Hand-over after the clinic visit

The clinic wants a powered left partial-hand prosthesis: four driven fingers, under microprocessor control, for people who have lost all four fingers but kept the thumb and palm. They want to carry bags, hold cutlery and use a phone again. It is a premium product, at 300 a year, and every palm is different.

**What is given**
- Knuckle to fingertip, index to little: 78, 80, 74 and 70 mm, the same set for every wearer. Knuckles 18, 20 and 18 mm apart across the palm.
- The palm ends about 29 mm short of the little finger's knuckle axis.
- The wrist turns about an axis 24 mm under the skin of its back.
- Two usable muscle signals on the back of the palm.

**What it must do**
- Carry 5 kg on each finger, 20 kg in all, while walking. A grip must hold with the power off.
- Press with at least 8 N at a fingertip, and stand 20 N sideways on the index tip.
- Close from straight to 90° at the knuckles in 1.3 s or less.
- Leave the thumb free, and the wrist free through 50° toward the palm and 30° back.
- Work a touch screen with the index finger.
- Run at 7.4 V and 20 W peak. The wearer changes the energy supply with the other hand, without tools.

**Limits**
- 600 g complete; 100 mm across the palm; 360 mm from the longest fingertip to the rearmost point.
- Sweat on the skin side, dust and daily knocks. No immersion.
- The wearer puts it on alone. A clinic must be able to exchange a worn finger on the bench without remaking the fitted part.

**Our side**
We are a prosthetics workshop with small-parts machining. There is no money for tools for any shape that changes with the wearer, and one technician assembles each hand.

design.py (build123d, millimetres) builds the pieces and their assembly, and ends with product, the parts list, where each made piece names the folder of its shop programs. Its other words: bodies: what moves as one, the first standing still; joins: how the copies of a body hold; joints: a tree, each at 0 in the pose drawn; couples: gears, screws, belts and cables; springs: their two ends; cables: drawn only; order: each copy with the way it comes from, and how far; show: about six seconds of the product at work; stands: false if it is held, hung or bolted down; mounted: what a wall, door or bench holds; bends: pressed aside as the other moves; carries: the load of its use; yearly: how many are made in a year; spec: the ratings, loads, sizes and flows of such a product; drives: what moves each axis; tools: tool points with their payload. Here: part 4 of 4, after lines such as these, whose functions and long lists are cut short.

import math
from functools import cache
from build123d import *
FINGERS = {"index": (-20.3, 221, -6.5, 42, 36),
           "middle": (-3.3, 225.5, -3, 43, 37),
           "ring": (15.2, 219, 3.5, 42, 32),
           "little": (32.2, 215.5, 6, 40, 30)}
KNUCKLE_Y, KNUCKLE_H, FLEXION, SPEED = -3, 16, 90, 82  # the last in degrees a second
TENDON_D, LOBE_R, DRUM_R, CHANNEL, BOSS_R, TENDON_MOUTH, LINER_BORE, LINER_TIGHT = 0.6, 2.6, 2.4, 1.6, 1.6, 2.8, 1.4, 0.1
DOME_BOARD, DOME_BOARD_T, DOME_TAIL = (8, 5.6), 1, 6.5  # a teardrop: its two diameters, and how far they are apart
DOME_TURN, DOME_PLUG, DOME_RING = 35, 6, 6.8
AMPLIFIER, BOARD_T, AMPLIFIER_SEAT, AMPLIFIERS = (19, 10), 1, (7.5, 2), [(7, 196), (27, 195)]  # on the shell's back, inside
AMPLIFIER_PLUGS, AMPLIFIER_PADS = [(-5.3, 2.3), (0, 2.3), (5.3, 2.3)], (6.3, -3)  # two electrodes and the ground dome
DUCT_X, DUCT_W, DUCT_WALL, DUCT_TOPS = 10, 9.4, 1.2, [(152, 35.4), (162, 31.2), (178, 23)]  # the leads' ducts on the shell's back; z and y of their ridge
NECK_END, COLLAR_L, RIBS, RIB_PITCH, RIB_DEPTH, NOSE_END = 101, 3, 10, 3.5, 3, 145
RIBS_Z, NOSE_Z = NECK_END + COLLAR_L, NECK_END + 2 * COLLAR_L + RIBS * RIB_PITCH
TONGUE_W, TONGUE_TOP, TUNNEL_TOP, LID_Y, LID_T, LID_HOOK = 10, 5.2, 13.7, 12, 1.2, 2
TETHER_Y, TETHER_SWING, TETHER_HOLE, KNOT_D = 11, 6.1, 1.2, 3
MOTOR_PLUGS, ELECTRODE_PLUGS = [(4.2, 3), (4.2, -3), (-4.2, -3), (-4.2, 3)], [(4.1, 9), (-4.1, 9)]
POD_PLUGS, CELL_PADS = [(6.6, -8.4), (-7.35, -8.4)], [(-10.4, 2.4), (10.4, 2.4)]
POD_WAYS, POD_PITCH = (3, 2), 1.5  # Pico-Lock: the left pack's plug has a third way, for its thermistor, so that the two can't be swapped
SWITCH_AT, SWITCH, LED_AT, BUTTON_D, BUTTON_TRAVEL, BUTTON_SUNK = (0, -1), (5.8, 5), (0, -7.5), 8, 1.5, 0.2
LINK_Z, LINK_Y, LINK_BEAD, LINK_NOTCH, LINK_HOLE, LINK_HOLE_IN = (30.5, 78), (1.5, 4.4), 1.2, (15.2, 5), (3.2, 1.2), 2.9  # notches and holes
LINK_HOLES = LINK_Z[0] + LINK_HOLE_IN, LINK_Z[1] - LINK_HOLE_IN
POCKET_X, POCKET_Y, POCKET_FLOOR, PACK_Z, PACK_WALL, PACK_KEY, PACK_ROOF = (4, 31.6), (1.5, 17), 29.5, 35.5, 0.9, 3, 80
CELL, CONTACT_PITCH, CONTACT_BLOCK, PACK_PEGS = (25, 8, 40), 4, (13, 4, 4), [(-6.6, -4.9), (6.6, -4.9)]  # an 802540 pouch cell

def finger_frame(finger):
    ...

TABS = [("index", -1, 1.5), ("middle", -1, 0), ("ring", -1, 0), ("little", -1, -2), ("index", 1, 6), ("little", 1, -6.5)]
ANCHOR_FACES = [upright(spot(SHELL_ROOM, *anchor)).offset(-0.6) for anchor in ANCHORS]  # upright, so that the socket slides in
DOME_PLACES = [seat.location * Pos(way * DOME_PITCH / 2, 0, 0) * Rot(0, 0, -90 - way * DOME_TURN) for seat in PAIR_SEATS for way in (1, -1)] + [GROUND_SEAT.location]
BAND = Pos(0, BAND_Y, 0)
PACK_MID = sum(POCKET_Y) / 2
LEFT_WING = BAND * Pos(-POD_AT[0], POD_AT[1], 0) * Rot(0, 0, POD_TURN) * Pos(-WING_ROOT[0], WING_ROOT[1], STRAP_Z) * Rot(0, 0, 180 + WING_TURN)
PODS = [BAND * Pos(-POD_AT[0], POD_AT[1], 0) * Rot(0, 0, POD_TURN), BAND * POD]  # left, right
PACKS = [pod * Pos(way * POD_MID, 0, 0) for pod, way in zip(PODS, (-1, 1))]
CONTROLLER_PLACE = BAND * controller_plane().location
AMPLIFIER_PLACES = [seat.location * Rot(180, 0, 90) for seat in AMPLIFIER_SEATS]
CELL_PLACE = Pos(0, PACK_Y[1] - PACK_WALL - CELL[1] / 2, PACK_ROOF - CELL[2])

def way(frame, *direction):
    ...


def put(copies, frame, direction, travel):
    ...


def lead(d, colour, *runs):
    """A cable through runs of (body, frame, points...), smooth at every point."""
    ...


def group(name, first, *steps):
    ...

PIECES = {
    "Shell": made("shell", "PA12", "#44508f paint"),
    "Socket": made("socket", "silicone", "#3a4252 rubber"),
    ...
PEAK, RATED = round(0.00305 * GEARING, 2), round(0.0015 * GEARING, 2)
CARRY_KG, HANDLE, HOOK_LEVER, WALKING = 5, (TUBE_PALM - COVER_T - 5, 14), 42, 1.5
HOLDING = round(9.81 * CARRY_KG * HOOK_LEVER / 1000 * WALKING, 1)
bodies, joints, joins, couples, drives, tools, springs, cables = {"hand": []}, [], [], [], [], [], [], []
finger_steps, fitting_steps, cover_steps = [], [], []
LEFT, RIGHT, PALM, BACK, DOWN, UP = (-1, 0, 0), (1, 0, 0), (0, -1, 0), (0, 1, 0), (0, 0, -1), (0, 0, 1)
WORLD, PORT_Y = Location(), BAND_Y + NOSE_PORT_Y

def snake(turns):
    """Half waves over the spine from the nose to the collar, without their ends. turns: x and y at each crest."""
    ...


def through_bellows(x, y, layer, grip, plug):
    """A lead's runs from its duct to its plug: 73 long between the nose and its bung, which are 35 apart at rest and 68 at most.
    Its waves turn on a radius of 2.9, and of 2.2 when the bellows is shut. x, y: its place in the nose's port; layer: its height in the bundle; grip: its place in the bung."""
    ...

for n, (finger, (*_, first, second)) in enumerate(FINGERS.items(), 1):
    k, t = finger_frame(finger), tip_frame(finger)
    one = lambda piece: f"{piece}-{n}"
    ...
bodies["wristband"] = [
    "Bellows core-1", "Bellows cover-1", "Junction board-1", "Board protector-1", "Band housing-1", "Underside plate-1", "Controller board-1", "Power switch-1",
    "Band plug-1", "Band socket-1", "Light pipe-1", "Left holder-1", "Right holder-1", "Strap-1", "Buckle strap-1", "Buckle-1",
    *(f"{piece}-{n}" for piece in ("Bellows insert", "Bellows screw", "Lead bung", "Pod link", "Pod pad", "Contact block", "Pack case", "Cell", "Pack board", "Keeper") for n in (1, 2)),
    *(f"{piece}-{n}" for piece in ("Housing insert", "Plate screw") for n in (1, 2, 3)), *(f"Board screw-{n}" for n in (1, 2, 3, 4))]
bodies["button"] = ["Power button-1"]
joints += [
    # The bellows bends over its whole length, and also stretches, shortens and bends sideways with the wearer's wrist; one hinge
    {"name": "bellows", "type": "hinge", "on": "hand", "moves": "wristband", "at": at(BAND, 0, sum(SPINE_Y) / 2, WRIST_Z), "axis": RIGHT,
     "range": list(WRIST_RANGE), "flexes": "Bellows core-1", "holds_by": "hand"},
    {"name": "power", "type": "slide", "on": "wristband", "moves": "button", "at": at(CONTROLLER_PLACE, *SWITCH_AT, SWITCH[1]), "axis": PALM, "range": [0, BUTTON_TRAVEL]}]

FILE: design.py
HOLDERS, TAB_COPIES = ["Left holder-1", "Right holder-1"], [f"Plate tab-{n + 1}" for n in range(len(TABS))]
SOCKET_INSERTS = [*(f"Anchor-{n}" for n in (1, 2, 3, 4)), "Double holder-1", "Double holder-2", "Single holder-1", "Zip-1"]
joins += [
    *([insert, "Socket-1", "overmould"] for insert in SOCKET_INSERTS),
    ["Socket terminal-1", "Shell-1", "glue"], ["Mounting plate-1", "Shell-1", "glue"],
    *(join for tab_copy in TAB_COPIES for join in ([tab_copy, "Mounting plate-1", "weld"], [tab_copy, "Shell-1", "glue"])),
    ["Touch pad-1", "Index cover-1", "overmould"], ["Bellows core-1", "Bellows nose-1", "glue"],
    ["Bellows cover-1", "Bellows core-1", "press"],  # stretched on, and bonded at both ends with silicone
    ["Junction board-1", "Bellows core-1", "glue"], ["Band plug-1", "Junction board-1", "solder"], ["Band socket-1", "Controller board-1", "solder"],
    ["Power switch-1", "Controller board-1", "solder"], ["Light pipe-1", "Band housing-1", "glue"],
    *([f"Housing insert-{n}", "Band housing-1", "press"] for n in (1, 2, 3)),  # all five inserts are knurled, and set with heat
    ["Strap-1", "Right holder-1", "sew"], ["Buckle strap-1", "Left holder-1", "sew"], ["Buckle strap-1", "Buckle-1", "sew"],  # loops round a bar, lapped and sewn to themselves
    *(join for n, holder in enumerate(HOLDERS, 1) for join in (
        [f"Amplifier board-{n}", "Shell-1", "glue"], [f"Cell-{n}", f"Pack case-{n}", "glue"],  # adhesive pads
        [f"Bellows insert-{n}", "Bellows core-1", "press"], [f"Lead bung-{n}", "Bellows core-1", "press"], [f"Pod link-{n}", holder, "glue"], [f"Pod pad-{n}", holder, "glue"],
        [f"Contact block-{n}", holder, "glue"], [f"Pack board-{n}", f"Pack case-{n}", "glue"], [f"Pack case-{n}", holder, "snap"],
        [f"Keeper-{n}", "Strap-1", "sew"]))]  # sewn into a ring, which grips the strap and can be pushed along it

# Coaxial, snapped on at both ends. Each is 150 long, so that it is plugged with the socket outside the shell; the spare lies beside the saddles
for dome_place, (board, plug) in zip(DOME_PLACES, ((0, 0), (0, 1), (1, 0), (1, 1), (0, 2))):
    u, v = AMPLIFIER_PLUGS[plug]
    cables.append(lead(0.8, "grey", ("hand", dome_place, (DOME_PLUG, 0, DOME_BOARD_T + 1.8), (DOME_PLUG + 3, 0, DOME_BOARD_T + 1.6)),
                       ("hand", AMPLIFIER_PLACES[board], (u, v + 4, BOARD_T + 1.4), (u, v, BOARD_T + 1.8))))
# The amplifiers' leads are flat, 0.5 x 2, with four cores
for place, side, plug, run in zip(AMPLIFIER_PLACES, (-1, 1), ELECTRODE_PLUGS, ([(3, 20.5, 187), (5, 22.4, 176)], [(19, 20, 188), (12, 22, 178), (11, 23, 172)])):
    cables.append(lead(0.5, "white", ("hand", place, (*AMPLIFIER_PADS, BOARD_T), (AMPLIFIER_PADS[0] + 1.5, AMPLIFIER_PADS[1] + 3, BOARD_T + 2.6)),
                       ("hand", WORLD, *run), *through_bellows(DUCT_X + 0.7 * side, 0, side, (0.4 * side, 0), plug)))
# The tether: braided polyethylene of 450 N, knotted behind the collar and in the nose with 68 between them. It takes every pull between hand and band; its knots aren't drawn
cables.append(lead(TENDON_D, "white", ("hand", BAND, (0, TETHER_Y, NOSE_Z), (0, TETHER_Y, NOSE_Z - COLLAR_L)),
                   *snake([(0, TETHER_Y), *((TETHER_SWING * (-1) ** k, TETHER_Y + 0.4) for k in range(4)), (0, TETHER_Y)]),
                   ("wristband", BAND, (0, TETHER_Y, RIBS_Z), (0, TETHER_Y, NECK_END))))
for pod, pack, side, (u, v), ways in zip(PODS, PACKS, (-1, 1), POD_PLUGS, POD_WAYS):
    for k, d, colour in ((-1, 1.1, "black"), (1, 1.1, "red"), (0, 0.6, "yellow"))[:ways]:
        y, z, pin = sum(LINK_Y) / 2, LINK_HOLES[0] + 0.9 * k, u - k * POD_PITCH * (ways - 1) / 2
        cables.append(lead(d, colour, ("wristband", pack, (k * CONTACT_PITCH, PACK_MID - CONTACT_BLOCK[1] / 2, POCKET_FLOOR + 3), (k * CONTACT_PITCH - side * 3, 3.8, z)),
                           ("wristband", pod, (side * 4.5, 3.5, z)), ("wristband", BAND, (side * 19, y, z), (side * 13, y, z)),
                           ("wristband", CONTROLLER_PLACE, (pin - side / 2, v - 7, -3.4), (pin, v - 3, -1))))
    cables += [lead(1.1, colour, ("wristband", pack * CELL_PLACE, (0.7 * u, 0, 0)), ("wristband", pack, (u, PACK_MID + v, PACK_Z + BOARD_T)))
               for (u, v), colour in zip(CELL_PADS, ("black", "red"))]

order = [
    *finger_steps,
    group("plate", "Mounting plate-1", put(TAB_COPIES, WORLD, DOWN, 25)),
    group("socket", SOCKET_INSERTS, {"put": ["Socket-1"], "in_place": "poured"},
          *(step for n, place in enumerate(DOME_PLACES, 1) for step in (
              {"put": [f"Dome-{n}"], "path": [way(place, 0, 0, -14), [0, 0, -90]]}, put(f"Dome board-{n}", place, UP, 25), put(f"Dome nut-{n}", place, UP, 25)))),
    group("junction", "Junction board-1", put("Band plug-1", WORLD, BACK, 10)),
    group("bellows", "Bellows core-1", put(["Bellows insert-1", "Bellows insert-2"], WORLD, PALM, 8), put("@junction", WORLD, BACK, 16), put("Bellows cover-1", WORLD, UP, 60),
          put("Bellows nose-1", WORLD, UP, 30)),
    group("controller", "Controller board-1", put(["Power switch-1", "Power button-1"], WORLD, BACK, 10), put("Band socket-1", WORLD, PALM, 8)),
    *(step for n, (holder, pod) in enumerate(zip(HOLDERS, PODS), 1) for step in (
        group(f"pack {n}", f"Pack case-{n}", put(f"Cell-{n}", pod, DOWN, 50), put(f"Pack board-{n}", pod, DOWN, 6)),
        group(f"pod {n}", holder, put(f"Contact block-{n}", pod, UP, 60), put(f"Pod link-{n}", pod, UP, 60), put(f"Pod pad-{n}", pod, PALM, 20)))),
    group("wristband", "Band housing-1", put([f"Housing insert-{n}" for n in (1, 2, 3)], WORLD, PALM, 8), put("Light pipe-1", WORLD, BACK, 10), put("@controller", WORLD, PALM, 20),
          put([f"Board screw-{n}" for n in (1, 2, 3, 4)], WORLD, PALM, 15), put("@pod 1", WORLD, PALM, 40), put("@pod 2", WORLD, PALM, 40),
          put("Underside plate-1", WORLD, PALM, 30), put([f"Plate screw-{n}" for n in (1, 2, 3)], WORLD, PALM, 30),
          put("Buckle-1", LEFT_WING, RIGHT, 30), *({"put": [copy], "in_place": "threaded"} for copy in ("Buckle strap-1", "Strap-1", "Keeper-1", "Keeper-2"))),
    group("index sleeve", "Index cover-1", put("Touch pad-1", WORLD, PALM, 10)),
    {"put": ["Shell-1"]}, {"put": ["Socket terminal-1"], "path": [[0, -10, 0], [0, 0, -40]]},
    *({"put": [f"Amplifier board-{n}"], "path": [way(place, 0, 0, 12), [0, 0, -85]]} for n, place in enumerate(AMPLIFIER_PLACES, 1)),
    put("@plate", WORLD, UP, 45), *fitting_steps, *cover_steps,
    {"put": ["@socket"], "path": [[0, 0, -9], [-3, 0, -7], [0, 0, -83]]},
    *(put(f"Anchor screw-{n}", plane.location, UP, 25) for n, plane in enumerate(ANCHOR_FACES, 1)),
    # With the cover's loose end pushed up to the nose, the six leads and the tether are drawn through and laid in their waves. The bungs go round the leads, which are plugged
    # into the open tray; then the cover is drawn down and bonded, the lid goes on, and the finished wristband plugs on from the arm's side.
    put("@bellows", WORLD, BACK, 55), put("Terminal screw-1", WORLD, BACK, 20), {"put": ["Lead bung-1", "Lead bung-2"], "path": [[0, 0, -COLLAR_L], [0, 15, 0]]},
    {"put": ["Board protector-1"], "path": [[0, 0, -LID_HOOK - 1], [0, 15, 0]]},
    put("@wristband", WORLD, DOWN, 30), put(["Bellows screw-1", "Bellows screw-2"], WORLD, PALM, 12),
    *(put("@index sleeve" if finger == "index" else f"{finger.title()} cover-1", finger_frame(finger), UP, 95) for finger in FINGERS),
    *(put(f"@pack {n}", pod, UP, 50) for n, pod in enumerate(PODS, 1))]


def grip(*angles):
    return {f"{finger} knuckle": angle for finger, angle in zip(FINGERS, angles)}


product = {
    "name": "Powered partial-hand prosthesis, left, four fingers",
    "yearly": 300,
    "pieces": PIECES, "bodies": bodies, "joins": joins, "joints": joints, "couples": couples, "drives": drives, "tools": tools,
    "bends": [["Bellows cover-1", "Bellows nose-1"], ["Bellows cover-1", "Shell-1"]], "springs": springs, "order": order,
    # Rails. 7.4 V, 2.7 A for a second with all fingers stalled: two protected 3.7 V 800 mAh packs of 4 A in series, each with its own 3 A fuse, through its contact block,
    #   two AWG 24 wires to a 3.5 A plug on the controller: two ways for the right pack, three for the left with its thermistor wire.
    #   There a 3 A fuse and two transistors back to back, which the power switch turns on.
    #   The processor reads both cells. Off, the worms hold the grip: there are no brakes.
    #   3.3 V, 40 mA: the controller's regulator, for processor, radio, motion sensor and amplifiers. 1.65 V reference: a divider, to the ground dome.
    # Motors. Two DRV8847 double bridges. The processor reads their shunts and holds each motor, by its duty, to the 1 A of its plug, and all four to the rail's 2.7 A, which falls above 7.4 V to 2.38 A at 8.4 V;
    #   the bridges chop by themselves at 1.5 A, above the ripple of the coreless windings. Stall is read from the shunts and ended within half a second, and a
    #   watchdog's reset puts the bridges to sleep; there are no encoders. Controller, 14-way plug, junction board, then one red and black twin lead a finger.
    # Sensors. Four domes and the ground dome: a coaxial lead each to the two amplifiers, then a flat four-core lead each to the junction board and the processor's inputs.
    # Coaxial and four-core leads are each drawn as one cable, and all without their plugs and spare length
    "cables": cables,
    "show": [{"move": {"power": BUTTON_TRAVEL}, "seconds": 0.3},
             {"move": {"power": 0, **grip(85, 85, 85, 85)}, "seconds": 1.3},  # power grip
             {"move": grip(0, 85, 85, 85), "seconds": 1.1},  # pointing
             {"move": {**grip(50, 50, 10, 10), "bellows": 20}, "seconds": 1.2},  # tripod, against the wearer's thumb
             {"move": {**grip(45, 55, 65, 75), "bellows": -15}, "seconds": 1.1},  # each finger stalls where it meets the object
             {"move": {**grip(0, 0, 0, 0), "bellows": 0}, "seconds": 1.2}],
    "stands": False, "mounted": ["Socket-1"],
    "carries": [{"on": [f"Motor housing-{n}" for n in (1, 2, 3, 4)], "newtons": 40 * CARRY_KG, "way": UP}],  # a bag of 20 kg on the hanging hand; its torque on hooked fingers stands under the loads
    "spec": {"grams": 470,
             "volts": 7.4, "watts": 20, "size": [None, None, 321],
             "work": [{"drive": f"{finger} knuckle", "by": "motor", "out": f"{finger} middle joint", "travel": FLEXION, "newtons": 300, "rated": 1000 * PEAK} for finger in FINGERS],
             "loads": [{"on": "Index tip-1", "newtons": 20, "way": RIGHT, "at": tools[1]["at"]},  # side pinch
                       *({"joint": f"{finger} knuckle", "newton_metres": HOLDING} for finger in FINGERS)]},
}
